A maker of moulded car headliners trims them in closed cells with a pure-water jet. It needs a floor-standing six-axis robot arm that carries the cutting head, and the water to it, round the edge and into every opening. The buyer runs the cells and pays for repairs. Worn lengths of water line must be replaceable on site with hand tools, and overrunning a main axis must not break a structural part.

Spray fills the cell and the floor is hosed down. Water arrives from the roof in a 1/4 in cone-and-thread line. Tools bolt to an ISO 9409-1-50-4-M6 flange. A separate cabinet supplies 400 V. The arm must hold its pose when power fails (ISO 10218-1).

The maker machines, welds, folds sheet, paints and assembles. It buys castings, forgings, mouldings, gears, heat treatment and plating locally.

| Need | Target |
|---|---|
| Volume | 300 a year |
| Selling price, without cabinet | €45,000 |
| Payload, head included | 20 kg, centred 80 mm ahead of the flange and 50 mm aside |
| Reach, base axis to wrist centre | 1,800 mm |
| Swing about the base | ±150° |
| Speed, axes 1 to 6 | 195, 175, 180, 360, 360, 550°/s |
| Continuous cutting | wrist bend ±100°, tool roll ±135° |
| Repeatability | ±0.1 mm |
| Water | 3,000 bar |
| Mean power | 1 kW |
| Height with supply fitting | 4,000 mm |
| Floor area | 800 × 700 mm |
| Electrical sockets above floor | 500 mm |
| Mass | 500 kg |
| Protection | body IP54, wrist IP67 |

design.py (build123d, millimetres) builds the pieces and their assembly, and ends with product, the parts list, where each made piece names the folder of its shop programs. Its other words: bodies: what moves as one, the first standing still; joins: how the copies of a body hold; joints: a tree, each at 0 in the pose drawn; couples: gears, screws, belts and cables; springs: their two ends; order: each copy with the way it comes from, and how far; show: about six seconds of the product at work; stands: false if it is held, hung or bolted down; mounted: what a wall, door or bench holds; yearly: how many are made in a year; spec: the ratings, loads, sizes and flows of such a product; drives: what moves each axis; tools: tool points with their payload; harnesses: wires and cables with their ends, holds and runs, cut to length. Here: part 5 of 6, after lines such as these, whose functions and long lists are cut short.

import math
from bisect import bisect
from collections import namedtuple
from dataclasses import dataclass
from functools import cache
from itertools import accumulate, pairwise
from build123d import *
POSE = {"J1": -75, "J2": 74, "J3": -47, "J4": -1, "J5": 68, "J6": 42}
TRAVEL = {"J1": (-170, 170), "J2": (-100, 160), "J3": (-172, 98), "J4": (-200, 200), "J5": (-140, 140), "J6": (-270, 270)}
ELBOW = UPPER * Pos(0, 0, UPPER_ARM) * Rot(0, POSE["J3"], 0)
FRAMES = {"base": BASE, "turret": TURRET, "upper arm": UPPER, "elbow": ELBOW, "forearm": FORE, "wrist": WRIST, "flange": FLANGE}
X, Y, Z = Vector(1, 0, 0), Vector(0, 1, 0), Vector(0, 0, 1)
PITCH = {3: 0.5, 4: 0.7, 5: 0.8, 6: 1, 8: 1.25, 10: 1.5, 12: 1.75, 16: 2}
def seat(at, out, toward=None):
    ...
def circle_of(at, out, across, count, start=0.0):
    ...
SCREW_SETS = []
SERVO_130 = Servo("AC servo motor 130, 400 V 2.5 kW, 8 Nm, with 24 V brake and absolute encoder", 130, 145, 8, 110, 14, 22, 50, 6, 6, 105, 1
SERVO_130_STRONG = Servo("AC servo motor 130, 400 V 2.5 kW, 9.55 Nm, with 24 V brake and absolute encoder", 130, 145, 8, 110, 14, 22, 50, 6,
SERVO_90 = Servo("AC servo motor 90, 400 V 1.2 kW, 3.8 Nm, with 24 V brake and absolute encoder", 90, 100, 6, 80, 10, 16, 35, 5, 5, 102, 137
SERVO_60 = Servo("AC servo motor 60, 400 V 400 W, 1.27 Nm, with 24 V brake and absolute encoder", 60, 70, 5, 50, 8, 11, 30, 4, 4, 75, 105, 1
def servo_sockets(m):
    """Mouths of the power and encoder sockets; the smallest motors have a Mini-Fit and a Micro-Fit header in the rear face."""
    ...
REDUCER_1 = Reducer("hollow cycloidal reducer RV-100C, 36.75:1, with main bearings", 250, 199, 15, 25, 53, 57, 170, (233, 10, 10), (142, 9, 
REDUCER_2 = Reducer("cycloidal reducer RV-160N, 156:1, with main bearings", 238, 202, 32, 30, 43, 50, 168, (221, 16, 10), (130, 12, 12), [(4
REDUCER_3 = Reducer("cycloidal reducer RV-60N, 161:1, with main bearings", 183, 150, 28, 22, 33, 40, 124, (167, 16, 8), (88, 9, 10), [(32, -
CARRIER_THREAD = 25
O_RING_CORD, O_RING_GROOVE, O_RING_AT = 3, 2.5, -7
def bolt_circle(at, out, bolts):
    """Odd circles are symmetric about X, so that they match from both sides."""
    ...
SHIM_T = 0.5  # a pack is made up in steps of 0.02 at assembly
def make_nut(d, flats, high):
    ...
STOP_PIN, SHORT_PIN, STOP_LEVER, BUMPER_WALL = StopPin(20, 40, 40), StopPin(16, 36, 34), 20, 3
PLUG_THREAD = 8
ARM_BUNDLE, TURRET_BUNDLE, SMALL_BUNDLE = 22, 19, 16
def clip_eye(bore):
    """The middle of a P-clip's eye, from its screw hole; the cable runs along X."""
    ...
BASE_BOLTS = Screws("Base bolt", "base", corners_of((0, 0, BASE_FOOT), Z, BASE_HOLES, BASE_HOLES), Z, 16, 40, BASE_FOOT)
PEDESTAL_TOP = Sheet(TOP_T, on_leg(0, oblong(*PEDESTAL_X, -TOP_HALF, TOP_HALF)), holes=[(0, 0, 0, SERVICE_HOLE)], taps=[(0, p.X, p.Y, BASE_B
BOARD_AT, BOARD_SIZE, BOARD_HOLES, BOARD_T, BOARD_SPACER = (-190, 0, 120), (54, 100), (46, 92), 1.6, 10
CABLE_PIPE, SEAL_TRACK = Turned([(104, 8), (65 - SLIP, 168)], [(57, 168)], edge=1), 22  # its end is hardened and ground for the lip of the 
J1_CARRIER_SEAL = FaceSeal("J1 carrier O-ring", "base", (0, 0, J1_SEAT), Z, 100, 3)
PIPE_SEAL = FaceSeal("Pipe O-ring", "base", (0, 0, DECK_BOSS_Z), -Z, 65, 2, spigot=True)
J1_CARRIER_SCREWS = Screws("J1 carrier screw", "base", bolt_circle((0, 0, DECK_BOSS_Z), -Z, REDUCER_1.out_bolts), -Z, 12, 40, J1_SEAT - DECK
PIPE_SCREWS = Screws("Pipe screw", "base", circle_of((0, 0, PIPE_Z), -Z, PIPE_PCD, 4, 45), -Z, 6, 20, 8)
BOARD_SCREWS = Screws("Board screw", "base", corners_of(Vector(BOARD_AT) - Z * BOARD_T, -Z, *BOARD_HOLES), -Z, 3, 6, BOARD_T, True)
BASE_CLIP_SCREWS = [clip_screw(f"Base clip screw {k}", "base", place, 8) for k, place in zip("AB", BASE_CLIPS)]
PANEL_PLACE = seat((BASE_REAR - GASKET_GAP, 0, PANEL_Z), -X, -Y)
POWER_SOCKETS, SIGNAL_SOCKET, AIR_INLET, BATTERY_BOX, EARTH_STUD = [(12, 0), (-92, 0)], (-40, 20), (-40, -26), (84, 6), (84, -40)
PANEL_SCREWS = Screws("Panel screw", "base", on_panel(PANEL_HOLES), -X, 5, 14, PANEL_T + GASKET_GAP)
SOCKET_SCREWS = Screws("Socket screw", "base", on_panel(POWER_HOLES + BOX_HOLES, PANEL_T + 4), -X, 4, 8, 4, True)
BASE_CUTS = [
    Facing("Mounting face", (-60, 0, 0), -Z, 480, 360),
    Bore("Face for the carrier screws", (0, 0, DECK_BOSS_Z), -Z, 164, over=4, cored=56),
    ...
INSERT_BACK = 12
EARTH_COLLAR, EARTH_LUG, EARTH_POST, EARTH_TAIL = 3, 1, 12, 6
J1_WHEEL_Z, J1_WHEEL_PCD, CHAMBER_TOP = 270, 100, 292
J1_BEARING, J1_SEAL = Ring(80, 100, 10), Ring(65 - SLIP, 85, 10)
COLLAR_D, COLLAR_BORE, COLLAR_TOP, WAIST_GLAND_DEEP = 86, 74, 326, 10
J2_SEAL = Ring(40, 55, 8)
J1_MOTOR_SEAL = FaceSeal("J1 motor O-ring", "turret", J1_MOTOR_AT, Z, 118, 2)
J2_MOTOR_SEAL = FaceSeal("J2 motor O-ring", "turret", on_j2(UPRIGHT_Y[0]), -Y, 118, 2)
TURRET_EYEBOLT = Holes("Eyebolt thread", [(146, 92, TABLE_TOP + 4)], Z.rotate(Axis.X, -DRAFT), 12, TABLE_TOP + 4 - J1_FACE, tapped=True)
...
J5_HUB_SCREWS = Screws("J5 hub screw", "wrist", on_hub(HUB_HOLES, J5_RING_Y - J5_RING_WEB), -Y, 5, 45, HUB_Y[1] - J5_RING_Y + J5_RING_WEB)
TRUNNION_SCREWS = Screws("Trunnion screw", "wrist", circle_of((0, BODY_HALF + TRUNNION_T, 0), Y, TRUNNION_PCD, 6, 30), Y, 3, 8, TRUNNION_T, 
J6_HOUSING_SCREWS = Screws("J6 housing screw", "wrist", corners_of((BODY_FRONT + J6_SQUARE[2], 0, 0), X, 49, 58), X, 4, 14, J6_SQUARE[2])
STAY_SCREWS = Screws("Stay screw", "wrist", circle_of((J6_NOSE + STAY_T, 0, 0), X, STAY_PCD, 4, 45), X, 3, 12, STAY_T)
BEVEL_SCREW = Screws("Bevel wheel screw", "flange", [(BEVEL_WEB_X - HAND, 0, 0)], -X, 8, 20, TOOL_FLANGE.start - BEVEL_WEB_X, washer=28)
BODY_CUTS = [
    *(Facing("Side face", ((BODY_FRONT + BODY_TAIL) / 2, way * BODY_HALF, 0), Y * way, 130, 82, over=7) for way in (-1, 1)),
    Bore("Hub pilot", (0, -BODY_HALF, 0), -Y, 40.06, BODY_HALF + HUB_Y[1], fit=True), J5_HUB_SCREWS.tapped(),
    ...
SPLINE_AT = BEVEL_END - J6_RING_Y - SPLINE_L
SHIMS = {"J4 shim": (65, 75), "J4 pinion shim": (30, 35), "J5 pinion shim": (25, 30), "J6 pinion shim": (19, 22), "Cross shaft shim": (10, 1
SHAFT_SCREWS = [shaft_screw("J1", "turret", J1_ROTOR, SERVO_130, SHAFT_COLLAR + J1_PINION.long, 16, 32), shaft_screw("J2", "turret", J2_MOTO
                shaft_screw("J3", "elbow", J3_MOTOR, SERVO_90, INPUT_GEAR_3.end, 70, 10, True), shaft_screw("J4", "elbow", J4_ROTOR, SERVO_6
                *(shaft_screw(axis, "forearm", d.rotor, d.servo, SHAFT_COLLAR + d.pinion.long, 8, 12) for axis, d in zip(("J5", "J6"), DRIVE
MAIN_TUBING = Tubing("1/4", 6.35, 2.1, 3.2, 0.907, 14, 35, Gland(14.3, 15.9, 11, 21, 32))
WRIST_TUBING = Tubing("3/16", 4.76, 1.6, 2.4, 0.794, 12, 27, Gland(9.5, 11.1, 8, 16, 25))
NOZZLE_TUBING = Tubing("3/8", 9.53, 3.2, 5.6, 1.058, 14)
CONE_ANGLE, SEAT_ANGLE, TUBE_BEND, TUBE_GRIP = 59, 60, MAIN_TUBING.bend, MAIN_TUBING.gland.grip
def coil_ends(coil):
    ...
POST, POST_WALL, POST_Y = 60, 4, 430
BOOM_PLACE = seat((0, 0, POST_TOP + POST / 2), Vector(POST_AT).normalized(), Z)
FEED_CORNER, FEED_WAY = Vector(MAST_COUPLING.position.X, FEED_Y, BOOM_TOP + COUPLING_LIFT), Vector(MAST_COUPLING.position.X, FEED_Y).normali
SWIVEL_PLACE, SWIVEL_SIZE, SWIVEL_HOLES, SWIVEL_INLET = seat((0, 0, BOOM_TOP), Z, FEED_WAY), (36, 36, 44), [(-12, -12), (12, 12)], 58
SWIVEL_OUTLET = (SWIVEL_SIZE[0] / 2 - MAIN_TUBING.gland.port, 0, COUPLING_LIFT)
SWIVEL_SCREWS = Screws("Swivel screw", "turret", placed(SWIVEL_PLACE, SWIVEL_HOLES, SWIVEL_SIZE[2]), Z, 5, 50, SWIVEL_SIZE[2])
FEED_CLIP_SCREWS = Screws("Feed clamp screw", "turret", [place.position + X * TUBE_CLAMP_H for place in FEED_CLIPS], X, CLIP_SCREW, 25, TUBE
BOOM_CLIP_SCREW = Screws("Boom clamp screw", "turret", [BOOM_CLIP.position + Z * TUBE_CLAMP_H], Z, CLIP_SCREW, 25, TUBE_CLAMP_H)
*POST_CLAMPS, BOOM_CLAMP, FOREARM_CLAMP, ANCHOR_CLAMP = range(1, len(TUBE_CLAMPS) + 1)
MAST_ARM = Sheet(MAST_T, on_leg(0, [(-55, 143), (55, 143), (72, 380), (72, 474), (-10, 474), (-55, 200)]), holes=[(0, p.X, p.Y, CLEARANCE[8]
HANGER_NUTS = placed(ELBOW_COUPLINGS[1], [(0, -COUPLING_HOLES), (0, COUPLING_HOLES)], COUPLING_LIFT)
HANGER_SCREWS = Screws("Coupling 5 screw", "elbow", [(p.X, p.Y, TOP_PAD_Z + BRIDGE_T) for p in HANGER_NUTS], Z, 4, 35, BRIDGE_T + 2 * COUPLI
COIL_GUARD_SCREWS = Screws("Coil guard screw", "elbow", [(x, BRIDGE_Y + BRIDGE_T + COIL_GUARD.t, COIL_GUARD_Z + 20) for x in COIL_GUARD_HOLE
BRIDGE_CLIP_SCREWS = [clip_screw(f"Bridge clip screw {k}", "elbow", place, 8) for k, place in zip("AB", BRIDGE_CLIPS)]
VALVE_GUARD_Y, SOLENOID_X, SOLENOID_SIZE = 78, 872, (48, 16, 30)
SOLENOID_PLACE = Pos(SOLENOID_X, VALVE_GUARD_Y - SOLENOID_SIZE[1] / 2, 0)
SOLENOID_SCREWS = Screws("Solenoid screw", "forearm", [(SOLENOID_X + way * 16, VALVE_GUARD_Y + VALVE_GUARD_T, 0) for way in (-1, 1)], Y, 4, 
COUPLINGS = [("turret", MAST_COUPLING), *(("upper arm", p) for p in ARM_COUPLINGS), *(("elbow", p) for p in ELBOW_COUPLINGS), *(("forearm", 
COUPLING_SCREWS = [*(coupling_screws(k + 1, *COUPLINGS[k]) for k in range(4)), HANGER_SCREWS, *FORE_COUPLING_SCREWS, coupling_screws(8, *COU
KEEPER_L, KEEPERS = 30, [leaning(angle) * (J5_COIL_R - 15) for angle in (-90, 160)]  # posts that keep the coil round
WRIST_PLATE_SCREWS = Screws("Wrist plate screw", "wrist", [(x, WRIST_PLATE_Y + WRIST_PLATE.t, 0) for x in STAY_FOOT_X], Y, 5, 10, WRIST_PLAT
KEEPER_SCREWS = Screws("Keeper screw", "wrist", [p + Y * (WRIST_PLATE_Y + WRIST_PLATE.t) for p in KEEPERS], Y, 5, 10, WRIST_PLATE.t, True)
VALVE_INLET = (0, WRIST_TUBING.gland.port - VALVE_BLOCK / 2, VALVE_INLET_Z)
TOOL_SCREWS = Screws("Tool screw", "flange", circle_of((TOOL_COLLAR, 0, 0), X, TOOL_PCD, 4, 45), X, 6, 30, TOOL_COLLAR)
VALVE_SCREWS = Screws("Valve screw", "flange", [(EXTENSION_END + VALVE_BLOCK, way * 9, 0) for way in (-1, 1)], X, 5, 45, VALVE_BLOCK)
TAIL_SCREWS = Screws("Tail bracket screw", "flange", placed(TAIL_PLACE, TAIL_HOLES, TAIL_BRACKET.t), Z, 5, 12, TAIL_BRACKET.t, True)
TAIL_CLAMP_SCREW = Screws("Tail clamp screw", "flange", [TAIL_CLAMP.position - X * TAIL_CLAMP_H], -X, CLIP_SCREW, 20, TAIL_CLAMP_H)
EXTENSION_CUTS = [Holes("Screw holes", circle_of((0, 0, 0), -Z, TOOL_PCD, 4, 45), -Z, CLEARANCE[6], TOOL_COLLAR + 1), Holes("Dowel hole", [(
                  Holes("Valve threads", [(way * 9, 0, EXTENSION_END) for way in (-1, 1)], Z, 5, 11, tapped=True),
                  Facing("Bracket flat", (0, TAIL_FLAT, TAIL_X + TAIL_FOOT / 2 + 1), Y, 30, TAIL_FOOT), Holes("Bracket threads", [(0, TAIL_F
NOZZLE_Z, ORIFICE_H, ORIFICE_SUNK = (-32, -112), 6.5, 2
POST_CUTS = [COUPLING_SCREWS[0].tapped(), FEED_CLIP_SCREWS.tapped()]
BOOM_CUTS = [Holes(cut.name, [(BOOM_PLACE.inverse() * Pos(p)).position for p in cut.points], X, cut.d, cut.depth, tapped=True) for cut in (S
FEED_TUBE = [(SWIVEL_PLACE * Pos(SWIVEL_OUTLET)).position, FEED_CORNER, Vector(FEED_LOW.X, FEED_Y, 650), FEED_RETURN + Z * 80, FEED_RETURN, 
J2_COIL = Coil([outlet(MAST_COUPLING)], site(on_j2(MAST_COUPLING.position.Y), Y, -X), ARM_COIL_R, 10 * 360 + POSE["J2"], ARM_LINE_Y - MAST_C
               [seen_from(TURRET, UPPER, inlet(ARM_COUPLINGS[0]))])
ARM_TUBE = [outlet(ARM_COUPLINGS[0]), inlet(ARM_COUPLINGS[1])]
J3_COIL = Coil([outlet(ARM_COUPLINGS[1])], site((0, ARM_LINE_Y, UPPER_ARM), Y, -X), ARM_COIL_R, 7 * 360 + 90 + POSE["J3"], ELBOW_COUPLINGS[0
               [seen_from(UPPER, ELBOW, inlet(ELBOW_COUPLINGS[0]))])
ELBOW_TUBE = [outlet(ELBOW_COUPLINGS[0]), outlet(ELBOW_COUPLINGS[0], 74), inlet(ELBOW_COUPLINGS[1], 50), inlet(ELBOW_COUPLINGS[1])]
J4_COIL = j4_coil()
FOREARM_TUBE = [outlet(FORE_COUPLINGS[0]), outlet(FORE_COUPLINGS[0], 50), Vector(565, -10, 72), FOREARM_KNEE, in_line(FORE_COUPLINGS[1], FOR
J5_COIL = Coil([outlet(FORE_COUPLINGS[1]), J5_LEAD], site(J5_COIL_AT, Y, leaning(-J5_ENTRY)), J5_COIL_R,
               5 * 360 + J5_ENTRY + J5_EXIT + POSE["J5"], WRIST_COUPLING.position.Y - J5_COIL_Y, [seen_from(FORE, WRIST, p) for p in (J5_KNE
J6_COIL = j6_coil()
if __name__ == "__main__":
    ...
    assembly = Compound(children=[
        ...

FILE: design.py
        *J6_HOUSING_SCREWS.copies(),  # J6 housing screw
        *STAY_SCREWS.copies(),  # Stay screw
        *BEVEL_SCREW.copies(),  # Bevel wheel screw
        *SHAFT_SCREWS[0].copies(),  # J1 shaft screw
        *SHAFT_SCREWS[1].copies(),  # J2 shaft screw
        *SHAFT_SCREWS[2].copies(),  # J3 shaft screw
        *SHAFT_SCREWS[3].copies(),  # J4 shaft screw
        *SHAFT_SCREWS[4].copies(),  # J5 shaft screw
        *SHAFT_SCREWS[5].copies(),  # J6 shaft screw
        *FEED_CLIP_SCREWS.copies(),  # Feed clamp screw
        *COIL_GUARD_SCREWS.copies(),  # Coil guard screw
        *BRIDGE_CLIP_SCREWS[0].copies(),  # Bridge clip screw A
        *BRIDGE_CLIP_SCREWS[1].copies(),  # Bridge clip screw B
        *SOLENOID_SCREWS.copies(),  # Solenoid screw
        *COUPLING_SCREWS[0].copies(),  # Coupling 1 screw
        *COUPLING_SCREWS[1].copies(),  # Coupling 2 screw
        *COUPLING_SCREWS[2].copies(),  # Coupling 3 screw
        *COUPLING_SCREWS[3].copies(),  # Coupling 4 screw
        *COUPLING_SCREWS[4].copies(),  # Coupling 5 screw
        *[ELBOW * seat(p, -Z) * make_nut(4, 7, 4) for p in HANGER_NUTS],  # Coupling nut
        *COUPLING_SCREWS[7].copies(),  # Coupling 8 screw
        *WRIST_PLATE_SCREWS.copies(),  # Wrist plate screw
        *TOOL_SCREWS.copies(),  # Tool screw
        *VALVE_SCREWS.copies(),  # Valve screw
        *HATCH_SCREWS.copies(),  # Hatch screw
        *SWIVEL_SCREWS.copies(),  # Swivel screw
        *BOOM_CLIP_SCREW.copies(),  # Boom clamp screw
        *KEEPER_SCREWS.copies(),  # Keeper screw
        *TAIL_SCREWS.copies(),  # Tail bracket screw
        *TAIL_CLAMP_SCREW.copies(),  # Tail clamp screw
    ])


# ================================================================ bill of materials
YELLOW, GREY, LIGHT_GREY, BLACK = "#e8c41c paint", "#77797a paint", "#a9ada3 paint", "#1b1b1d paint"
AXES = list(POSE)
COILS = {"J2": J2_COIL, "J3": J3_COIL, "J4": J4_COIL, "J5": J5_COIL, "J6": J6_COIL}
TUBES = {"Feed tube": FEED_TUBE, "Arm tube": ARM_TUBE, "Elbow tube": ELBOW_TUBE, "Forearm tube": FOREARM_TUBE,
         **{f"{axis} coil": [*coil.lead, *coil_ends(coil), *coil.tail] for axis, coil in COILS.items()}}
TUBINGS = {**dict.fromkeys(TUBES, MAIN_TUBING), **{f"{axis} coil": coil.tubing for axis, coil in COILS.items()}}
SERVOS = dict(zip(AXES, (SERVO_130, SERVO_130_STRONG, SERVO_90, SERVO_60, *(d.servo for d in DRIVES))))
REDUCERS = dict(zip(AXES, (REDUCER_1, REDUCER_2, REDUCER_3)))
FACE_SEALS = [PIPE_SEAL, J1_CARRIER_SEAL, *ARM_CARRIER_SEALS, J1_MOTOR_SEAL, J2_MOTOR_SEAL, J3_MOTOR_SEAL, J4_MOTOR_SEAL, REAR_SEAL, ROOT_SEAL, JOINT_SEAL,
              *(s for d in DRIVES for s in (d.motor_seal, d.cover_seal)), J6_HOUSING_SEAL]
LINKS = dict(zip(AXES, pairwise(FRAMES)))
J4_SET, J5_SET, J6_SET = (f"lapped hypoid reducer set, {h.teeth // h.starts}:1, module {h.module}, {h.starts} and {h.teeth} teeth" for h in (J4_HYPOID, J5_HYPOID, J6_HYPOID))
BEVEL_SET = "lapped spiral bevel reducer set, 2:1, module {}, {} and {} teeth, case-hardened".format(BEVEL_MODULE, *BEVEL_TEETH)


def point(link, at):
    return [round(v, 3) for v in (FRAMES[link] * Pos(Vector(at))).position]


def way(link, along):
    return [round(v, 6) for v in (FRAMES[link] * Pos(Vector(along))).position - FRAMES[link].position]


def each(*names):
    """Copies by name: a bare name is its first copy, and (name, 2, 3) are the second and third."""
    return [f"{n}-{k}" for n, *numbers in (name if isinstance(name, tuple) else (name, 1) for name in names) for k in numbers]


def made(material, finish, *names, **more):
    return {name: {"folder": name.lower().replace(" ", "_"), "material": material, "finish": finish, **more} for name in names}


def bought(title, material, finish, *names, **more):
    return {name: {"bought": title, "material": material, "finish": finish, **more} for name in names}


def thread(d, start, along, length, male=False, pitch=0):
    return {"male": male, "d": d, "pitch": pitch or PITCH[d], "from": list(Vector(start)), "to": list(Vector(start) + along.normalized() * length)}


def tube_thread(tubing, tip, along, male=False):
    return {**thread(tubing.d, tip, along, tubing.thread, male, tubing.pitch), "left": True}


def rings(name, *numbers):
    return [(f"{name} {ring}", *(numbers or (1,))) for ring in ("outer", "inner")]


def clamps(*numbers):
    return [(name, *numbers) for name in ("Tube clamp", "Tube clamp cover")]


def bearing(title, *names):
    return bought(title, "steel", "steel", *(ring[0] for name in names for ring in rings(name)))


def seal(s, name):
    return bought(f"radial shaft seal {round(s.bore)} x {s.d} x {s.wide}", "rubber NBR", "black rubber", name)


def motor(axis):
    return f"{axis} motor stator", f"{axis} brake", f"{axis} encoder"


def servo_pieces(axis, m):
    tip = {"threads": [thread(m.tip, (0, 0, m.reach), -Z, 3 * m.tip)]}
    parts = zip((*motor(axis), f"{axis} motor rotor"), (BLACK, BLACK, "#b3201a plastic", "steel"), (0.55, 0.18, 0.04, 0.23), ({}, {}, {}, tip))
    return {name: {"bought": m.name, "material": "steel", "finish": finish, "grams": round(share * m.grams), **more} for name, finish, share, more in parts}


def reducer_pieces(axis, r):
    tapped = [thread(r.out_bolts[2], p, -Z, CARRIER_THREAD) for p in bolt_circle((0, 0, r.face), Z, r.out_bolts)]
    return {**bought(r.name, "steel", BLACK, f"{axis} reducer case", grams=round(0.35 * r.grams)),
            **bought(r.name, "steel", BLACK, f"{axis} reducer carrier", grams=round(0.65 * r.grams), threads=tapped),
            **bought(f"O-ring {round(r.pilot - 2 * O_RING_GROOVE)} x {O_RING_CORD}", "rubber NBR", "black rubber", f"{axis} O-ring")}


HIGH_TENSILE = ("bolt", "carrier", "case", "motor", "shaft", "wheel", "hub", "retainer", "bearing", "Trunnion", "Dog", "Forearm", "joint", "Fork", "Mast")


def screw_piece(s):
    if s.washer:
        return {"bought": f"socket cap screw M{s.d} x {s.length} with captive {'sealing ' * s.sealing}washer {s.washer}", "material": "steel", "finish": "blackened steel",
                "threads": [thread(s.d, (0, 0, 0), -Z, s.length, True)]}
    size = f"{'ISO7380' if s.button else 'ISO4762'} M{s.d}x{s.length}"
    return {"bought": size, "finish": "zinc steel"} if any(word in s.name.split() for word in HIGH_TENSILE) else {"bought": f"{size} A4", "finish": "stainless steel"}


PIECES = {
    **made("mild steel S235", LIGHT_GREY, "Pedestal foot", "Pedestal cheek", "Pedestal flank", "Pedestal jamb", "Pedestal lintel", "Pedestal top", "Mast arm", "Mast post", "Mast boom", "Mast gusset"),
    **made("cast iron", GREY, "Base"),
    **made("cast iron", YELLOW, "Turret", "Upper arm"),
    **made("aluminium A356", YELLOW, "J2 motor cover", "J3 motor cover"),
    **made("aluminium A356", YELLOW, "Elbow housing", "Forearm", "Wrist housing", "Fork", "Wrist body", stock="casting in temper T6: the foundry solution-treats and ages it before machining"),
    **made("mild steel S235", GREY, "Connector panel"),
    **made("mild steel S235", YELLOW, "Shoulder cover", "Elbow cover", "Access cover", "Wrist hatch"),
    **made("rubber NBR", "black rubber", "Panel gasket", "Hatch gasket"),
    **made("structural steel S355", YELLOW, "Cable guard", "Stop dog"),
    **made("structural steel S355", "zinc steel", "Plate stay"),
    **made("mild steel S235", "zinc steel", "Rear bracket", "Cable tongue"),
    **made("steel C45", "blackened steel", "Cable pipe"),
    **made("mild steel S235", "blackened steel", "J5 bearing retainer", *(f"{axis} {ring}" for axis in AXES[3:] for ring in ("retainer", "spacer"))),
    **made("case-hardening steel 16MnCr5", "steel", *(f"{axis} {gear}" for axis in ("J1", "J4", "J5", "J6") for gear in ("pinion", "wheel")), "Seal sleeve"),
    **made("alloy steel 42CrMo4", "zinc steel", "J4 spindle", threads=[thread(J4_NUT.bore, (0, 0, J4_THREAD[2]), Z, J4_THREAD[3] - J4_THREAD[2], True, J4_THREAD[1])]),
    **made("alloy steel 42CrMo4", "blackened steel", "J5 hub"),
    **made("case-hardening steel 16MnCr5", "blackened steel", "Trunnion"),
    **made("aluminium 6061-T6", YELLOW, "Wrist motor plate", "Cheek cover", "J4 motor plate"),
    **made("aluminium 6061-T6", BLACK, "Rear cover"),
    **made("aluminium 6061-T6", "aluminium", "J6 housing"),
    **made("stainless steel 304", "stainless steel", "Tool flange", "Tool extension", "Nozzle nut", "Guard cap", "Tube standoff", "Elbow bridge", "Coil guard", "Tube guide", "Valve guard", "Wrist plate",
           "Tail bracket", "J5 hub shim"),
    **{name: made("stainless steel 316", "stainless steel", name, threads=[tube_thread(TUBINGS[name], a, b - a, True) for a, b in (run[:2], run[:-3:-1])],
                  stock=f"seamless high-pressure tube {TUBINGS[name].size} in, 414 MPa, cold-drawn to a yield of 690 MPa and autofrettaged; never annealed or welded")[name] for name, run in TUBES.items()},
    **made("FR4", "green", "Junction board"),
    **{name: piece for axis, m in SERVOS.items() for name, piece in servo_pieces(axis, m).items()},
    **{name: piece for axis, r in REDUCERS.items() for name, piece in reducer_pieces(axis, r).items()},
    **bought(REDUCER_1.name, "steel", "steel", "J1 centre gear", threads=[thread(6, p, -Z, 12) for p in circle_of((0, 0, J1_WHEEL_Z), Z, J1_WHEEL_PCD, 6)]),
    **bought(REDUCER_2.name, "steel", "steel", "J2 input gear"),
    **bought(REDUCER_3.name, "steel", "steel", "J3 input gear"),
    **bought(J4_SET, "steel", "steel", "J4 ring gear"),
    **bought(J4_SET, "steel", "steel", "J4 hypoid pinion", threads=[thread(15, (0, 0, 0), Z, 8, True, 1)]),
    **bought(J5_SET, "steel", "steel", "J5 ring gear"),
    **bought(J6_SET, "steel", "steel", "J6 ring gear"),
    **bought(BEVEL_SET, "steel", "steel", "Bevel wheel"),
    **bought(BEVEL_SET, "steel", "steel", "Bevel pinion", threads=[thread(CROSS_NUT.bore, (0, 0, 0), Z, SPLINE_AT + 0.5, True, 0.75)]),
    **{name: bought(title, "steel", "steel", name, threads=[thread(PINION_NUT.bore, (0, 0, 0), Z, 7, True, 0.75)])[name] for name, title in (("J5 hypoid pinion", J5_SET), ("J6 hypoid pinion", J6_SET))},
    **bearing("ball bearing 6816, 80 x 100 x 10", "J1 bearing"),
    **bearing("angular contact ball bearing 71914, 70 x 100 x 16", "J4 bearing"),
    **bearing("angular contact ball bearing 7013, 65 x 100 x 18", "J4 rear bearing"),
    **bearing("angular contact ball bearing 7202, 15 x 35 x 11", "J4 pinion bearing"),
    **bearing("angular contact ball bearing 7200 B, 10 x 30 x 9", "J5 pinion bearing"),
    **bearing("angular contact ball bearing 7001, 12 x 28 x 8", "Bevel bearing"),
    **bearing("angular contact ball bearing 7000, 10 x 26 x 8", "Cross shaft bearing"),
    **bearing("angular contact ball bearing 71900, 10 x 22 x 6", "J6 pinion bearing"),
    **bearing("four-point ball bearing 40 x 52 x 7", "J5 bearing"),
    **bearing("ball bearing 6906, 30 x 47 x 9", "Support bearing"),
    **bearing("angular contact ball bearing 71806, 30 x 42 x 7", "J6 bearing"),
    **bearing("angular contact ball bearing 71905, 25 x 42 x 9", "J6 rear bearing"),
    **seal(J1_SEAL, "J1 seal"), **seal(J2_SEAL, "J2 seal"), **seal(J3_SEAL, "J3 seal"), **seal(J4_FRONT_SEAL, "J4 front seal"), **seal(J4_REAR_SEAL, "J4 rear seal"),
    **seal(J5_SEAL, "J5 seal"), **seal(SUPPORT_SEAL, "Support seal"), **seal(J6_SEAL, "J6 seal"),
    **{name: bought(f"shim pack {bore} x {d} x {SHIM_T}", "stainless steel", "stainless steel", name)[name] for name, (bore, d) in SHIMS.items()},
    **{name: bought(f"self-locking slotted nut M{n.bore} x {pitch}", "steel", "zinc steel", name, threads=[thread(n.bore, (0, 0, 0), Z, n.wide, pitch=pitch)])[name]
       for name, n, pitch in (("J4 lock nut", J4_NUT, 2), ("J4 pinion nut", J4_PINION_NUT, 1), ("Pinion nut", PINION_NUT, 0.75), ("Cross shaft nut", CROSS_NUT, 0.75))},
    **{name: {"bought": "ISO2338 {}x{}".format(*size)}
       for name, size in (("Tool dowel", (TOOL_DOWEL, 12)), ("Plate dowel", PLATE_DOWEL), ("Flange dowel", PLATE_DOWEL), ("Hub dowel", HUB_DOWEL), ("Dog dowel", DOG_DOWEL))},
    **{name: bought("parallel key DIN 6885 {} {} x {} x {}".format(form, *key), "steel", "steel", name)[name]
       for name, form, key in (("J4 key", "A", J4_KEY), ("J6 key", "AB", J6_KEY), ("J4 pinion key", "A", J4_PINION_KEY), ("Pinion key", "A", WRIST_KEY))},
    **{name: bought(f"parallel pin {pin.d} m6 x {pin.high + pin.seat}, austenitic stainless A2, unhardened", "stainless steel 304", "stainless steel", name)[name]
       for name, pin in (("Stop pin", STOP_PIN), ("Short stop pin", SHORT_PIN))},
    **{name: bought(f"buffer sleeve {pin.d - 1} x {pin.d + 2 * BUMPER_WALL} x {pin.high}, 90 Shore A", "rubber NBR", "black rubber", name)[name]
       for name, pin in (("Bumper", STOP_PIN), ("Short bumper", SHORT_PIN))},
    **bought(f"ribbed end cap for square tube {POST} x {POST_WALL}", "rubber NBR", "black rubber", "Post cap"),
    **{s.name: bought(f"O-ring {s.bore} x {s.cord}", "rubber NBR", "black rubber", s.name)[s.name] for s in FACE_SEALS},
    **bought("eyebolt DIN 580 M12", "steel", "zinc steel", "Eyebolt", threads=[thread(12, (0, 0, 0), -Z, 20, True)]),
    **bought("screw plug M8 with sealing ring, A4", "stainless steel 316", "stainless steel", "Grease plug", threads=[thread(PLUG_THREAD, (0, 0, 0), -Z, 8, True)]),
    **bought("screw plug M6 with sealing ring, A4", "stainless steel 316", "stainless steel", "Oil plug", threads=[thread(6, (0, 0, 0), -Z, 5, True)]),
    **bought("screw-in membrane vent M6 with sealing ring, IP68", "stainless steel 316", "stainless steel", "Vent", threads=[thread(VENT_THREAD, (0, 0, 0), -Z, 6, True)]),
    **bought("heavy-duty panel socket 16B, 32 pins and leading earth with its earth bar, 500 V 16 A", "aluminium", GREY, "Power socket", grams=90),
    **bought("heavy-duty panel socket 16B, 32 pins and leading earth with its earth bar, 500 V 16 A", "PC", "light grey plastic", "Socket insert", grams=70),
    **bought("panel socket M23, 17 contacts, thread M25", "brass", "nickel", "Signal socket", threads=[thread(25, (0, 0, 0), -Z, 7, True, 1.5)]),
    **bought("lock nut M25 x 1.5", "brass", "nickel", "Signal socket nut", threads=[thread(25, (0, 0, 0), Z, 4, pitch=1.5)]),
    **bought("push-in bulkhead union for 4 mm hose", "brass", "nickel", "Air inlet", threads=[thread(12, (0, 0, 0), -Z, 7, True, 1)]),
    **bought("lock nut M12 x 1", "brass", "nickel", "Air inlet nut", threads=[thread(12, (0, 0, 0), Z, 4, pitch=1)]),
    **bought("hexagon spacer M3 x 10, male and female", "brass", "brass", "Board spacer", threads=[thread(3, (0, 0, 0), -Z, 6, True), thread(3, (0, 0, BOARD_SPACER), -Z, 6)]),

    **bought("earth stud M5", "brass", "brass", "Earth stud", threads=[thread(5, (0, 0, 0), Z, EARTH_TAIL, True), thread(5, (0, 0, -EARTH_COLLAR), -Z, EARTH_POST - EARTH_COLLAR, True)]),
    **bought("all-metal lock nut M4", "stainless steel 304", "stainless steel", "Coupling nut", threads=[thread(4, (0, 0, 0), Z, 4)]),
    **bought("all-metal lock nut M5", "brass", "brass", "Earth nut", threads=[thread(5, (0, 0, 0), Z, 5)]),
    **bought("panel battery holder for four C cells, with cap", "ABS", "black plastic", "Battery box", "Battery cap"),
    **bought("alkaline cell LR14, 1.5 V", "steel", "dark blue paint", "Backup cell", grams=68),
    **{f"{size} clip": bought(f"padded cable clamp for {bore} mm", "PA6", "black plastic", size)[size] for size, bore in (("Large", ARM_BUNDLE), ("Medium", TURRET_BUNDLE), ("Small", SMALL_BUNDLE))},
    **{f"{place} grommet": bought(f"open grommet for a {hole} mm hole", "rubber NBR", "black rubber", place)[place]
       for place, hole in (("Shoulder", HUB_COVER_2.bore), ("Elbow", HUB_COVER_3.bore), ("Small", GROMMET_HOLE))},
    **bought(f"split multi-cable grommet for a {GLAND_HOLE} mm hole, IP66", "rubber NBR", "black rubber", "Spindle gland"),
    **bought(f"split sealing cap with a steel insert, for a {COLLAR_BORE} mm bore and cables of {TURRET_BUNDLE} and {ARM_BUNDLE}, IP66", "rubber NBR", "black rubber", "Waist gland"),
    **bought(f"cable bush for a {CABLE_PIPE.inside[0][0]} mm pipe", "PA6", "black plastic", "Pipe liner"),
    **bought("tube clamp for 1/4 in tube, with cover plate", "stainless steel 304", "stainless steel", "Tube clamp", "Tube clamp cover"),
    **bought("tube clamp for 3/16 in tube, with cover plate", "stainless steel 304", "stainless steel", "Tail clamp", "Tail clamp cover"),
    **bought(f"round standoff M5, 8 x {KEEPER_L}", "stainless steel 304", "stainless steel", "Coil keeper", threads=[thread(5, (0, 0, 0), Z, 10)]),
    **{name: bought(f"cone-and-thread coupling {ends[0].size} to {ends[1].size} in, 414 MPa, with collars and anti-vibration glands", "stainless steel 316", "stainless steel", name,
                    threads=[tube_thread(tubing, out * COUPLING_SEAT, out) for tubing, out in zip(ends, (-X, X))])[name]
       for name, *ends in (("Coupling", MAIN_TUBING, MAIN_TUBING), ("Reducing coupling", MAIN_TUBING, WRIST_TUBING), ("Wrist coupling", WRIST_TUBING, WRIST_TUBING))},
    **{name: bought("waterjet swivel, 90 degrees, 1/4 in, 414 MPa, with its own bearings and seal", "stainless steel 316", "stainless steel", name, threads=[tube_thread(MAIN_TUBING, at, out)])[name]
       for name, at, out in (("Swivel body", SWIVEL_OUTLET, X), ("Swivel stem", (0, 0, SWIVEL_INLET), Z))},
    **bought("3/2 solenoid air valve 24 V 2 W", "aluminium", BLACK, "Solenoid valve", grams=90, threads=[thread(4, (side * 16, SOLENOID_SIZE[1] / 2, 0), -Y, 8) for side in (-1, 1)]),
    **bought("waterjet on/off valve 414 MPa, air to open", "stainless steel 316", "stainless steel", "Valve body",
             threads=[tube_thread(WRIST_TUBING, VALVE_INLET, -Y), tube_thread(NOZZLE_TUBING, (0, 0, NOZZLE_Z[0]), -Z)]),
    **bought("waterjet on/off valve 414 MPa, air to open", "aluminium", "#4a4d78 paint", "Valve actuator", grams=260),
    **bought("waterjet on/off valve 414 MPa, air to open", "brass", "nickel", "Air elbow"),
    **bought("nozzle tube 3/8 in x 80, 414 MPa", "stainless steel 316", "stainless steel", "Nozzle tube",
             threads=[tube_thread(NOZZLE_TUBING, (0, 0, NOZZLE_Z[0]), -Z, True), thread(NOZZLE_TUBING.d, (0, 0, NOZZLE_Z[1]), Z, NOZZLE_TUBING.thread, True, NOZZLE_TUBING.pitch)]),
    **bought("sapphire orifice 0.2 in its coned mount", "stainless steel 316", "stainless steel", "Orifice"),
    **{s.name: screw_piece(s) for s in SCREW_SETS},
}

# Each coil is listed with the link that holds its inlet; its outlet is fast to the next link, and it winds up between them
MOVING = {
    "base": [],
    "turret": ["Turret", "J1 reducer case", "J1 O-ring", "J1 bearing outer", "J1 seal", "Waist gland", *motor("J1"), "Stop dog", ("Grease plug", 1, 2, 3), ("Stop pin", 2, 3), ("Bumper", 2, 3),
               "J1 motor O-ring", ("Post cap", 1, 2), ("Dog dowel", 1, 2), ("Eyebolt", 5), "J2 reducer case", "J2 O-ring", "J2 motor O-ring",
               "J2 seal", *motor("J2"), "J2 motor cover", ("Medium clip", 2), "Cable guard", "Guard cap", ("Large clip", 2, 3), "Mast arm", "Mast post", "Mast boom", "Mast gusset",
               *clamps(*POST_CLAMPS, BOOM_CLAMP), "Swivel body", "Coupling", "Feed tube", "J2 coil"],
    "upper arm": ["Upper arm", "J2 reducer carrier", "J3 reducer carrier", "Shoulder cover", "Shoulder grommet", "Elbow cover", "Elbow grommet", "Access cover", ("Large clip", 4), "Short bumper",
                  "Short stop pin", "J2 carrier O-ring", "J3 carrier O-ring", ("Grease plug", 6, 7), ("Tube standoff", 1, 2), ("Coupling", 2, 3), "Arm tube", "J3 coil"],
    "elbow": ["Elbow housing", ("Grease plug", 4, 5), "J3 reducer case", "J3 O-ring", "J3 seal", *motor("J3"), "J3 motor cover", "J3 motor O-ring",
              "J4 bearing outer", "J4 rear bearing outer", "J4 front seal", ("J4 pinion shim", 1, 2), "Spindle gland",
              ("J4 pinion bearing outer", 1, 2), "J4 spacer", "J4 retainer", "J4 motor plate", *motor("J4"), "Rear cover", "J4 rear seal", "Rear bracket", "Small clip", ("Large clip", 5, 6, 7, 8),
              ("Plate dowel", 1, 2), "J4 motor O-ring", "Rear cover O-ring", "Elbow bridge", "Coil guard", ("Coupling", 4, 5), ("Coupling nut", 1, 2), "Elbow tube", "J4 coil"],
    "forearm": ["J4 spindle", "J4 bearing inner", "J4 rear bearing inner", ("J4 shim", 1, 2), ("J4 key", 1, 2), "J4 ring gear", "J4 lock nut", "Forearm", ("Flange dowel", 1, 2),
                "Forearm O-ring", "Wrist joint O-ring", "Vent", *clamps(FOREARM_CLAMP, ANCHOR_CLAMP),
                "Cable tongue", ("Small clip", 2), "Wrist housing", "Wrist hatch", "Hatch gasket", ("Small grommet", 1, 2), "Wrist motor plate", ("Plate dowel", 3, 4), "Fork",
                *(f"{axis} {name}" for axis in AXES[4:] for name in ("spacer", "retainer", "motor O-ring", "cheek O-ring")),
                *motor("J5"), *motor("J6"), *((name, 1, 2) for name in ("J5 pinion bearing outer", "J6 pinion bearing outer", "J5 pinion shim", "J6 pinion shim", "Cheek cover", "Oil plug")),
                "J5 bearing outer", "J5 seal", "J5 bearing retainer", "Support seal", "Support bearing outer", "Tube guide", ("Coupling", 6), "Reducing coupling", "Forearm tube",
                "Valve guard", "Solenoid valve", "J5 coil"],
    "wrist": ["Wrist body", "J5 bearing inner", "Seal sleeve", "J5 hub", "J5 hub shim", "J5 ring gear", "Trunnion", "Support bearing inner", "Bevel bearing outer", "Cross shaft bearing outer",
              "J6 housing", "J6 bearing outer", "J6 rear bearing outer", "J6 seal", "Plate stay", "Wrist plate", ("Coil keeper", 1, 2),
              ("Hub dowel", 1, 2), "J6 housing O-ring", ("Small grommet", 3), "Wrist coupling", "J6 coil"],
    "flange": ["Tool flange", "J6 bearing inner", "J6 rear bearing inner", ("J6 shim", 1, 2), "J6 key", "Bevel wheel", "Tool dowel", "Tool extension", "Tail bracket", "Tail clamp", "Tail clamp cover",
               "Valve body", "Valve actuator", "Air elbow", "Nozzle tube", "Orifice", "Nozzle nut"],
    "J1 centre gear": ["J1 centre gear", "J1 wheel", "J1 bearing inner"],
    **{f"{axis} rotor": [f"{axis} motor rotor", f"{axis} input gear" if axis in ("J2", "J3") else f"{axis} pinion"] for axis in AXES},
    **{f"{axis} pinion shaft": [f"{axis} hypoid pinion", (f"{axis} pinion bearing inner", 1, 2), f"{axis} wheel", (f"{size} nut", k), (f"{size} key", k)]
       for axis, size, k in (("J4", "J4 pinion", 1), ("J5", "Pinion", 1), ("J6", "Pinion", 2))},
    "J6 cross shaft": ["Bevel pinion", "Bevel bearing inner", "Cross shaft bearing inner", "Bevel pinion shim", ("Cross shaft shim", 1, 2), "J6 ring gear", "Cross shaft nut"],
}


def hinge(name, link, place, moves=None):
    travel = {"range": [end - POSE[name] for end in TRAVEL[name]]} if moves else {}
    return {"name": name, "type": "hinge", "on": link, "moves": moves or name, "at": point(link, place.position), "axis": way(link, Plane(place).z_dir), **travel}


def stage(follows, drive, ratio, follower, driver, unit=False):
    return {"follows": follows, "drive": drive, "ratio": ratio, "between": each(follower, driver), **({"unit": True} if unit else {})}


# ================================================================ order of assembly
def first(*names):
    return {"put": each(*names)}


def put(link, along, travel, *names):
    return {"put": [n for name in names for n in ([name] if name[0] == "@" else each(name))], "from": way(link, along), "travel": travel}


def fasten(*sets, travel=0):
    return [{"put": s.names(), "from": way(s.link, s.out), "travel": travel or s.length + 20} for s in sets]


def steer(link, name, *moves):
    return {"put": [name], "path": [way(link, move) for move in moves]}


def fasten_round(s):
    """Screws that stand round the forearm come in from the side."""
    return [steer(s.link, name, s.out * (s.length + 3), Vector(0, p.Y, p.Z)) for name, p in zip(s.names(), s.points)]


def group(name, *steps):
    return {"group": name, "steps": [step for item in steps for step in (item if isinstance(item, list) else [item])]}


def clip_on(name, screw, travel=30):
    return [put(screw.link, screw.out, travel, name), *fasten(screw, travel=travel)]


def lay(ring, travel=20):
    return put(ring.link, ring.out, travel, ring.name)


def stop_on(link, out, pins, bumpers):
    return [put(link, out, STOP_PIN.seat + 10, pins), put(link, out, STOP_PIN.high + 10, bumpers)]


def motor_unit(axis):
    screw = SHAFT_SCREWS[AXES.index(axis)]
    return group(f"{axis} motor", first(*motor(axis), f"{axis} motor rotor"), put(screw.link, screw.out, 70, MOVING[f"{axis} rotor"][1]), fasten(screw))


def reducer_unit(axis):
    return group(f"{axis} reducer", first(f"{axis} reducer case", f"{axis} reducer carrier"), {"put": each(f"{axis} O-ring"), "in_place": "opened"})


def pinion_unit(axis, link, shaft):
    out, side = -Plane(shaft).z_dir, Plane(shaft).x_dir
    return group(f"{axis} pinion shaft", first(f"{axis} hypoid pinion"), put(link, out, 100, *rings(f"{axis} pinion bearing", 2)), put(link, out, 100, f"{axis} spacer"),
                 put(link, out, 50, *rings(f"{axis} pinion bearing", 1)), put(link, side, 20, MOVING[f"{axis} pinion shaft"][-1]))


def wrist_drive(axis, drive, k):
    return [put("forearm", -X, 110, f"{axis} pinion shim"), put("forearm", -X, 140, f"@{axis} pinion shaft"), put("forearm", -X, 40, (f"{axis} pinion shim", 2)),
            put("forearm", -X, 40, f"{axis} retainer"), *fasten(drive.retainer_screws, travel=40), put("forearm", -X, 40, f"{axis} wheel"), put("forearm", -X, 30, ("Pinion nut", k))]


def coupling_on(k, *moves):
    link, place = COUPLINGS[k - 1]
    name = {7: "Reducing coupling-1", 8: "Wrist coupling-1"}.get(k, f"Coupling-{k}")
    return [steer(link, name, Plane(place).x_dir * (TUBE_GRIP + 4), *moves), *fasten(COUPLING_SCREWS[k - 1])]


def tube_into(k, name):
    link, place = COUPLINGS[k - 1]
    return put(link, Plane(place).x_dir, TUBE_GRIP + 4, name)


def coil_on(axis, *moves):
    """A coil comes in along its axis, and its first leg slides into the coupling, whose gland is then tightened."""
    tip, bend = TUBES[f"{axis} coil"][:2]
    return steer(LINKS[axis][0], f"{axis} coil-1", (bend - tip).normalized() * (TUBE_GRIP + 2), *moves)


# The tongue's clip is closed round the arm harness in front of the forearm; the tongue then goes in, and the slack is drawn back through the spindle.
# The dowel is pressed into the bare J4 spindle, with the anvil under its flange. The front seal then rides in on the spindle, and is pressed home through a split ring behind the flange.
# The earth nuts and the other cable clips are undone again while the harnesses are laid
ORDER = group(
    "product",
    *(motor_unit(axis) for axis in AXES), *(reducer_unit(axis) for axis in REDUCERS),
    pinion_unit("J4", "elbow", J4_SHAFT), pinion_unit("J5", "forearm", J5_DRIVE.shaft), pinion_unit("J6", "forearm", J6_DRIVE.shaft),
    group("pedestal", first("Pedestal top"), put("base", -Z, 50, ("Pedestal cheek", 1, 2, 3, 4)), put("base", -Z, 480, ("Pedestal lintel", 1, 2)),
          put("base", -Z, 480, ("Pedestal jamb", 1, 2, 3, 4)), put("base", -Y, 100, ("Pedestal flank", 1, 3)), put("base", Y, 100, ("Pedestal flank", 2, 4)),
          put("base", -Z, 50, ("Pedestal foot", 1, 2))),
    group("mast", first("Mast arm"), put("turret", Z, 30, "Mast post"), put("turret", -Y, 30, "Mast gusset"), put("turret", Z, 30, "Mast boom"),
          [put("turret", Plane(BOOM_PLACE).z_dir * side, 30, ("Post cap", k)) for k, side in ((1, -1), (2, 1))]),
    group("centre gear", first("J1 centre gear"), put("turret", Z, 50, "J1 wheel"), fasten(J1_WHEEL_SCREWS), put("turret", Z, 20, *rings("J1 bearing"))),
    group("turret", first("Turret"), put("turret", -Z, 100, "J1 seal"), put("turret", -Z, 90, "@centre gear"), put("turret", -Z, 40, "@J1 reducer"), fasten(J1_CASE_SCREWS),
          put("turret", -Z, 30, ("Dog dowel", 1, 2)), put("turret", -Z, 30, "Stop dog"), fasten(DOG_SCREWS), put("turret", TURRET_EYEBOLT.out, 30, ("Eyebolt", 5)), put("turret", Y, 60, "@mast"), fasten(MAST_SCREWS),
          lay(J1_MOTOR_SEAL), put("turret", Z, 380, "@J1 motor"), fasten(J1_MOTOR_SCREWS), put("turret", Z, 20, ("Grease plug", 1, 2, 3)),
          put("turret", -Y, 30, "J2 seal"), put("turret", Y, 60, "@J2 reducer"), fasten(J2_CASE_SCREWS), stop_on("turret", Y, ("Stop pin", 2, 3), ("Bumper", 2, 3)),
          lay(J2_MOTOR_SEAL), put("turret", -Y, 130, "@J2 motor"), fasten(J2_MOTOR_SCREWS), clip_on(("Medium clip", 2), TURRET_CLIP_SCREW)),
    group("panel", first("Connector panel"), put("base", -X, 40, ("Power socket", 1), ("Socket insert", 1)), put("base", -X, 40, ("Power socket", 2), ("Socket insert", 2)),
          put("base", -X, 60, "Battery box"), fasten(SOCKET_SCREWS), put("base", -X, 30, "Signal socket", "Air inlet"), put("base", X, 20, "Signal socket nut", "Air inlet nut", "Earth stud"),
          put("base", X, 20, "Earth nut"), put("base", -X, 60, ("Backup cell", 1, 2, 3, 4)), put("base", -X, 20, "Battery cap")),
    group("waist", first("Base"), stop_on("base", Z, "Stop pin", "Bumper"), put("base", Z, 70, ("Eyebolt", 1, 2, 3, 4)), lay(J1_CARRIER_SEAL, 70),
          put("base", Z, 80, "@turret"), fasten(J1_CARRIER_SCREWS, travel=210),
          put("base", -Z, 140, ("Earth stud", 2)), put("base", -Z, 130, ("Earth nut", 2)), lay(PIPE_SEAL, 180),
          put("base", -Z, 340, "Cable pipe"), fasten(PIPE_SCREWS, travel=180), steer("turret", "Pipe liner-1", Z * 32, Y * 200),
          put("base", -Z, 150, ("Board spacer", 1, 2, 3, 4)), put("base", -Z, 140, "Junction board"),
          fasten(BOARD_SCREWS, travel=140), clip_on("Large clip", BASE_CLIP_SCREWS[0], 80), clip_on("Medium clip", BASE_CLIP_SCREWS[1], 80)),
    group("cable guard", first("Cable guard"), clip_on(("Large clip", 2), GUARD_CLIP_SCREWS[0]), clip_on(("Large clip", 3), GUARD_CLIP_SCREWS[1]), clip_on("Guard cap", GUARD_CAP_SCREWS)),
    group("rear cover", first("Rear cover"), put("elbow", X, 20, "J4 rear seal"), lay(REAR_SEAL)),
    group("J4 spindle", first("J4 spindle"), put("forearm", X, 30, "Flange dowel"),
          put("elbow", -X, 300, "J4 front seal"), put("elbow", -X, 300, *rings("J4 bearing")), put("elbow", -X, 100, "J4 shim")),
    group("elbow", first("Elbow housing"), put("elbow", X, 330, "@J4 spindle"), put("elbow", -X, 120, *rings("J4 rear bearing")), put("elbow", -X, 110, ("J4 shim", 2)),
          steer("forearm", "J4 key-1", Y * 8, X * -110), steer("forearm", "J4 key-2", Y * -8, X * -110), put("elbow", -X, 110, "J4 ring gear"), put("elbow", -X, 90, "J4 lock nut"),
          put("elbow", -Z, 90, "J4 pinion shim"), put("elbow", -Z, 110, "@J4 pinion shaft"), put("elbow", -Z, 50, ("J4 pinion shim", 2)),
          put("elbow", -Z, 50, "J4 retainer"), fasten(J4_RETAINER_SCREWS, travel=50), put("elbow", -Z, 50, "J4 wheel"), put("elbow", -Z, 30, "J4 pinion nut"),
          put("elbow", -Z, 30, ("Plate dowel", 1, 2)), put("elbow", -Z, 30, "J4 motor plate"), fasten(J4_PLATE_SCREWS), lay(J4_MOTOR_SEAL), put("elbow", -Z, 50, "@J4 motor"), fasten(J4_MOTOR_SCREWS),
          put("elbow", -X, 30, "@rear cover"), fasten(REAR_SCREWS), clip_on("Rear bracket", REAR_BRACKET_SCREWS),
          put("elbow", Y, 60, "J3 seal"), put("elbow", Y, 80, "@J3 reducer"), fasten(J3_CASE_SCREWS), lay(J3_MOTOR_SEAL, 120), put("elbow", -Y, 220, "@J3 motor"), fasten(J3_MOTOR_SCREWS, travel=180),
          put("elbow", Z, 20, ("Grease plug", 4)), put("elbow", X, 20, ("Grease plug", 5))),
    group("bridge", first("Elbow bridge"), clip_on(("Large clip", 5), BRIDGE_CLIP_SCREWS[0]), clip_on(("Large clip", 6), BRIDGE_CLIP_SCREWS[1])),
    group("cross shaft", first("Trunnion"), put("forearm", -Y, 20, *rings("Bevel bearing")), put("forearm", -Y, 20, "Bevel pinion shim"), put("forearm", -Y, 50, "Bevel pinion"),
          put("forearm", Y, 30, "Cross shaft shim"), put("forearm", Y, 30, *rings("Cross shaft bearing")), put("forearm", Y, 30, ("Cross shaft shim", 2))),
    group("J6 spindle", first("J6 housing"), put("wrist", X, 30, *rings("J6 bearing")), put("wrist", X, 20, "J6 seal"), clip_on("Plate stay", STAY_SCREWS), put("wrist", X, 90, "Tool flange"),
          put("wrist", X, 20, ("Small grommet", 3)), put("wrist", -X, 40, "J6 shim"), put("wrist", -X, 40, *rings("J6 rear bearing")), put("wrist", -X, 30, ("J6 shim", 2)),
          put("flange", -X, 30, "J6 key"), put("wrist", -X, 30, "Bevel wheel"), fasten(BEVEL_SCREW)),
    group("wrist plate", first("Wrist plate"), put("wrist", -Y, 20, ("Coil keeper", 1, 2)), fasten(KEEPER_SCREWS)),
    group("upper arm", first("Upper arm"), [lay(ring) for ring in ARM_CARRIER_SEALS]),
    group("wrist motors", first("Wrist motor plate"), put("forearm", X, 30, ("Plate dowel", 3, 4)), [lay(d.motor_seal) for d in DRIVES],
          put("forearm", -X, 50, "@J5 motor"), fasten(J5_DRIVE.motor_screws), put("forearm", -X, 50, "@J6 motor"), fasten(J6_DRIVE.motor_screws)),
    group("fork", first("Fork"), put("forearm", -Y, 50, "J5 seal"), put("forearm", -Y, 50, "Seal sleeve"), put("forearm", -Y, 50, *rings("J5 bearing")),
          clip_on("J5 bearing retainer", J5_RETAINER_SCREWS, 45), wrist_drive("J5", J5_DRIVE, 1), wrist_drive("J6", J6_DRIVE, 2)),
    group("tongue", first("Cable tongue"), clip_on(("Small clip", 2), TONGUE_CLIP_SCREW)),
    group("solenoid", first("Valve guard"), put("forearm", -Y, 30, "Solenoid valve"), fasten(SOLENOID_SCREWS)),
    group("cutting head", first("Valve body", "Valve actuator", "Air elbow"), put("flange", -Z, 30, "Nozzle tube"), put("flange", -Z, 20, "Orifice"), put("flange", -Z, 30, "Nozzle nut")),
    group("J4 coil", first("Elbow tube"), coupling_on(5)[0], coil_on("J4")),
    {"put": ["@pedestal"]}, put("base", Z, 60, "@waist"), [steer("base", name, Z * 50, Vector(p.X, p.Y)) for name, p in zip(BASE_BOLTS.names(), BASE_BOLTS.points)],
    put("upper arm", Y, 50, "@upper arm"), fasten(J2_CARRIER_SCREWS, travel=130), stop_on("upper arm", -Y, "Short stop pin", "Short bumper"), clip_on(("Large clip", 4), ARM_CLIP_SCREW, 80),
    put("upper arm", Y, 110, ("Grease plug", 6, 7)), clip_on("Shoulder cover", HUB_2_SCREWS), put("upper arm", Y, 20, "Shoulder grommet"), put("turret", Y, 60, "@cable guard"), fasten(GUARD_SCREWS),
    put("elbow", -Y, 60, "@elbow"), fasten(J3_CARRIER_SCREWS, travel=110), clip_on("Elbow cover", HUB_3_SCREWS), put("upper arm", Y, 20, "Elbow grommet"),
    clip_on(("Large clip", 7), SIDE_CLIP_SCREWS[0]), clip_on(("Large clip", 8), SIDE_CLIP_SCREWS[1]), put("elbow", Z, 30, "@bridge"), fasten(BRIDGE_SCREWS),
    put("forearm", X, 20, ROOT_SEAL.name), put("forearm", X, 30, "Forearm"), fasten_round(ROOT_SCREWS),
    lay(JOINT_SEAL), put("forearm", X, 30, ("Flange dowel", 2)), put("forearm", Z, 20, "Small grommet"),

    put("forearm", X, 150, "@tongue"), fasten(TONGUE_SCREWS), put("elbow", -X, 15, "Spindle gland"), clip_on("Small clip", REAR_CLIP_SCREW),
    steer("turret", "Waist gland-1", Z * (WAIST_GLAND_DEEP + 3), Y * -200),
    put("turret", X, 30, ("Tube clamp", *POST_CLAMPS)), put("turret", X, 30, "Feed tube"), put("turret", -FEED_WAY, 200, ("Tube clamp", BOOM_CLAMP)),
    put("turret", X, 20, ("Tube clamp cover", *POST_CLAMPS)), put("turret", Z, 20, ("Tube clamp cover", BOOM_CLAMP)), fasten(FEED_CLIP_SCREWS, BOOM_CLIP_SCREW), coupling_on(1, X * 80),
    put("turret", -FEED_WAY, TUBE_GRIP + 4, "Swivel body", "Swivel stem"), fasten(SWIVEL_SCREWS),
    put("upper arm", Y, 30, ("Tube standoff", 1, 2)), fasten(STANDOFF_SCREWS), coil_on("J2", Z * 200), coupling_on(2), tube_into(2, "Arm tube"), coupling_on(3),
    coil_on("J3", Y * 100), coupling_on(4), put("elbow", X, 620, "@J4 coil"), fasten(HANGER_SCREWS), put("elbow", -Z, 7, ("Coupling nut", 1, 2)), clip_on("Coil guard", COIL_GUARD_SCREWS),
    steer("forearm", f"Tube clamp-{ANCHOR_CLAMP}", Plane(ANCHOR).x_dir * -58, Z * -8, Plane(ANCHOR).y_dir * 100),
    put("forearm", X, 30, "Wrist housing"), fasten_round(JOINT_SCREWS), put("forearm", Z, 20, ("Small grommet", 2)),
    put("forearm", X, 140, "@wrist motors"), put("forearm", X, 40, "@fork"), fasten(FORK_SCREWS, travel=210), put("forearm", -Z, 20, "Hatch gasket"), clip_on("Wrist hatch", HATCH_SCREWS),
    put("forearm", -Z, 20, "Vent"), put("forearm", X, 150, "Wrist body"), put("forearm", -Y, 60, "J5 hub"), put("forearm", -Y, 30, "J5 hub shim"), put("forearm", -Y, 30, "J5 ring gear"),
    put("forearm", -Y, 60, ("Hub dowel", 1, 2)), fasten(J5_HUB_SCREWS), put("forearm", Y, 60, "@cross shaft"), fasten(TRUNNION_SCREWS, travel=40),
    put("forearm", Y, 40, "Support seal"), put("forearm", Y, 40, *rings("Support bearing")), put("forearm", Y, 30, "J6 ring gear"), put("forearm", Y, 20, "Cross shaft nut"),
    *([lay(d.cover_seal), *clip_on(("Cheek cover", k + 1), d.cover_screws), put("forearm", d.out, 20, ("Oil plug", k + 1))] for k, d in enumerate(DRIVES)),
    lay(J6_HOUSING_SEAL), put("wrist", X, 50, "@J6 spindle"), fasten(J6_HOUSING_SCREWS, travel=80),
    put("forearm", Y, 60, "Tube guide"), fasten(GUIDE_SCREW), coupling_on(6), put("forearm", Z, 20, ("Tube clamp", FOREARM_CLAMP)), tube_into(6, "Forearm tube"),
    put("forearm", Z, 20, ("Tube clamp cover", FOREARM_CLAMP, ANCHOR_CLAMP)), fasten(TUBE_CLAMP_SCREWS), coupling_on(7),
    put("forearm", Y, 90, "@solenoid"), fasten(SOLENOID_GUARD_SCREWS), coil_on("J5", Z * 3, Y * 140),
    coupling_on(8)[0], clip_on("@wrist plate", WRIST_PLATE_SCREWS, 45), coupling_on(8)[1],
    put("flange", X, 20, "Tool dowel"), put("flange", X, 30, "Tool extension"), fasten(TOOL_SCREWS, travel=250), coil_on("J6", X * 240),
    put("flange", X, 20, "Tail clamp"), steer("flange", "Tail bracket-1", Z * 4, X * 90), put("flange", Z, 40, "Tail clamp cover"), fasten(TAIL_SCREWS, TAIL_CLAMP_SCREW),
    put("flange", Y, 40, "@cutting head"), fasten(VALVE_SCREWS),
    clip_on("Access cover", ACCESS_SCREWS), put("elbow", -Y, 100, "J3 motor cover"), fasten(J3_COVER_SCREWS), put("turret", -Y, 200, "J2 motor cover"), fasten(J2_COVER_SCREWS),
    put("base", -X, 20, "Panel gasket"), put("base", -X, 60, "@panel"), fasten(PANEL_SCREWS),
)["steps"]

# ================================================================ wiring
POWER_CORES = [("U", "black"), ("V", "brown"), ("W", "grey"), ("BRAKE+", "red"), ("BRAKE-", "blue"), ("PE", "green-yellow")]
# The round plugs have the standard 5 + PE insert, whose earth contact leads and is bonded to the shell. Inside the sealed wrist housing the plugs latch with a push.
POWER_PINS = {"M23 6": "126453", "M17 6": "126453", "M12 power 6": "123456", "Mini-Fit 2x3": "123564"}
MOTOR_PLUGS = dict(zip(AXES, ("M23 6", "M23 6", "M17 6", "M12 power 6", "Mini-Fit 2x3", "Mini-Fit 2x3")))
MOTOR_CABLES = dict(zip(AXES, ((1, 6.5), (1, 7.5), (0.5, 3.2), (0.5, 1.4), (0.34, 1.3), (0.34, 0.9))))  # mm2, amps
BRAKE_AMPS, ENCODER_AMPS = 0.5, 0.08
HOSE = {"kind": "black PU hose 4x2.5", "d": 4}
BESIDE_TUBE, BESIDE_COIL = ((tubing.d + HOSE["d"]) / 2 + 0.1 for tubing in (MAIN_TUBING, WRIST_TUBING))


def encoder_cores(axis):
    """The last is the screen's drain wire."""
    return [("+5V", "red"), ("GND", "black"), (f"{axis}_SD_P", "blue"), (f"{axis}_SD_N", "violet"), ("VBAT", "orange"), ("SCREEN", "grey")]


BOARD_PINS = {"J1": ["+5V", "GND", *(net for axis in AXES for net, _ in encoder_cores(axis)[2:4]), "SCREEN", "SCREEN"], "J4": ["CELLS", "GND"],
              **{ref: [net for axis in axes for net, _ in encoder_cores(axis)] for ref, axes in (("J2", AXES[:2]), ("J3", AXES[2:]))}}


def end(on, by, link, place, **more):
    return {"on": on, "by": by, "at": point(link, place.position), "out": way(link, Plane(place).z_dir), "row": way(link, Plane(place).x_dir), **more}


def behind_panel(spot, depth=INSERT_BACK):
    return PANEL_PLACE * seat((*spot, -depth), -Z, Y)


def motor_ends(axis, link, place):
    mouths = servo_sockets(SERVOS[axis])
    return {f"{axis}p": end(f"{axis} {'brake' if SERVOS[axis].socket else 'encoder'}-1", MOTOR_PLUGS[axis], link, place * mouths[0], keyed=f"{axis} coding"),
            f"{axis}e": end(f"{axis} encoder-1", "M12 8" if SERVOS[axis].socket else "Micro-Fit 2x3", link, place * mouths[1], keyed=f"{axis} coding")}


def power_cores(axis, k):
    """Of the socket's k-th motor; its earth has a screw of its own on the socket's earth bar."""
    amps = MOTOR_CABLES[axis][1]
    rows = zip(POWER_CORES, POWER_PINS[MOTOR_PLUGS[axis]], (amps, amps, amps, BRAKE_AMPS, BRAKE_AMPS, 0))
    return [[*((net, f"PE{k + 1}") if net == "PE" else (f"{axis}_{net}", str(5 * k + n))), pin, colour, load] for n, ((net, colour), pin, load) in enumerate(rows, 1)]


def motor_cables(axes):
    return [{"kind": f"6x{MOTOR_CABLES[axis][0]} screened torsion robot cable 600 V", "from": "panel", "to": f"{axis}p", "cores": power_cores(axis, k)} for k, axis in enumerate(axes)]


def encoder_cables(axes):
    loads = (ENCODER_AMPS, ENCODER_AMPS, 0.01, 0.01, 0.001, 0)
    return [{"kind": "6x0.14 screened robot cable", "from": "board", "to": f"{axis}e",
             "cores": [[net, str(6 * k + n), str(n), colour, load] for n, ((net, colour), load) in enumerate(zip(encoder_cores(axis), loads), 1)]} for k, axis in enumerate(axes)]


def clamp(name, link, place, bore):
    return {"by": name, "at": point(link, (place * clip_eye(bore)).position), "along": way(link, Plane(place).x_dir)}


def hold(link, at, along, **more):
    return {"at": point(link, at), "along": way(link, Vector(along).normalized()), **more}


def via(link, *spots):
    return [point(link, spot) for spot in spots]


def sleeved(*run):
    return {"via": list(run), "cover": "grey braid"}


def spiral(link, plane, r, rise, turns):
    steps = round(8 * turns)
    return via(link, *(plane.from_local_coords(Vector(r, 0, rise * k / steps).rotate(Axis.Z, 360 * turns * k / steps)) for k in range(steps + 1)))


def solenoid_port(side, z):
    return SOLENOID_PLACE * seat((side * SOLENOID_SIZE[0] / 2, 0, z), X * side)


# The controller stands in a cabinet of its own, with the breaker, the six amplifiers, the brake relays and the two-channel stop circuit that cuts them.
# 400 V three-phase, from the amplifiers: J1 (6.5 A) and J2 (7.5 A) by power socket 1 and the turret harness; J3 (3.2 A), J4 (1.4 A), J5 (1.3 A) and J6 (0.9 A) by power socket 2 and the arm harness.
# 24 V, from the brake relays: 0.5 A to each brake, on two cores to its motor's plug. 24 V, from a safe output: 0.1 A to the jet's solenoid, by power socket 2.
# Earth comes in by each power socket's leading contacts. From its earth bar a wire goes to a stud, one on the panel and one on the base, and a core to each motor; the bar also clamps the motor cables' screens.
# The turret harness sweeps round the floor of the base, which gives its screened cables the length for the twist of J1.
# The encoders' screens go by their drain wires to the junction board, and from there to the base through its four spacers and to the controller through the signal socket.
# 5 V, 0.5 A, from the controller: signal socket, junction board, and a screened cable with one data pair to each encoder.
# 6 V, from the four cells: fuse and diode on the junction board, then to each encoder's turn counter. Air at 6 bar: inlet, solenoid, valve actuator.
HARNESSES = [
    {"name": "Panel", "after": "@waist",
     "ends": {"socket": end("Connector panel-1", "M23 17", "base", behind_panel(SIGNAL_SOCKET), drawn="Signal socket-1"), "board": {"board": "Junction board-1", "ref": "J1"}},
     "runs": [{"via": ["socket", 165, *via("base", (-235, 35, 65), (-205, 10, 50)), "board"], "cover": "twisted"}],
     "wires": [[net, f"socket.{n}", f"board.{n}", "AWG24 " + dict(encoder_cores("")).get(net, ("violet", "blue")[n % 2]), 6 * ENCODER_AMPS if n < 3 else 0.01]
               for n, net in enumerate(BOARD_PINS["J1"], 1)]},
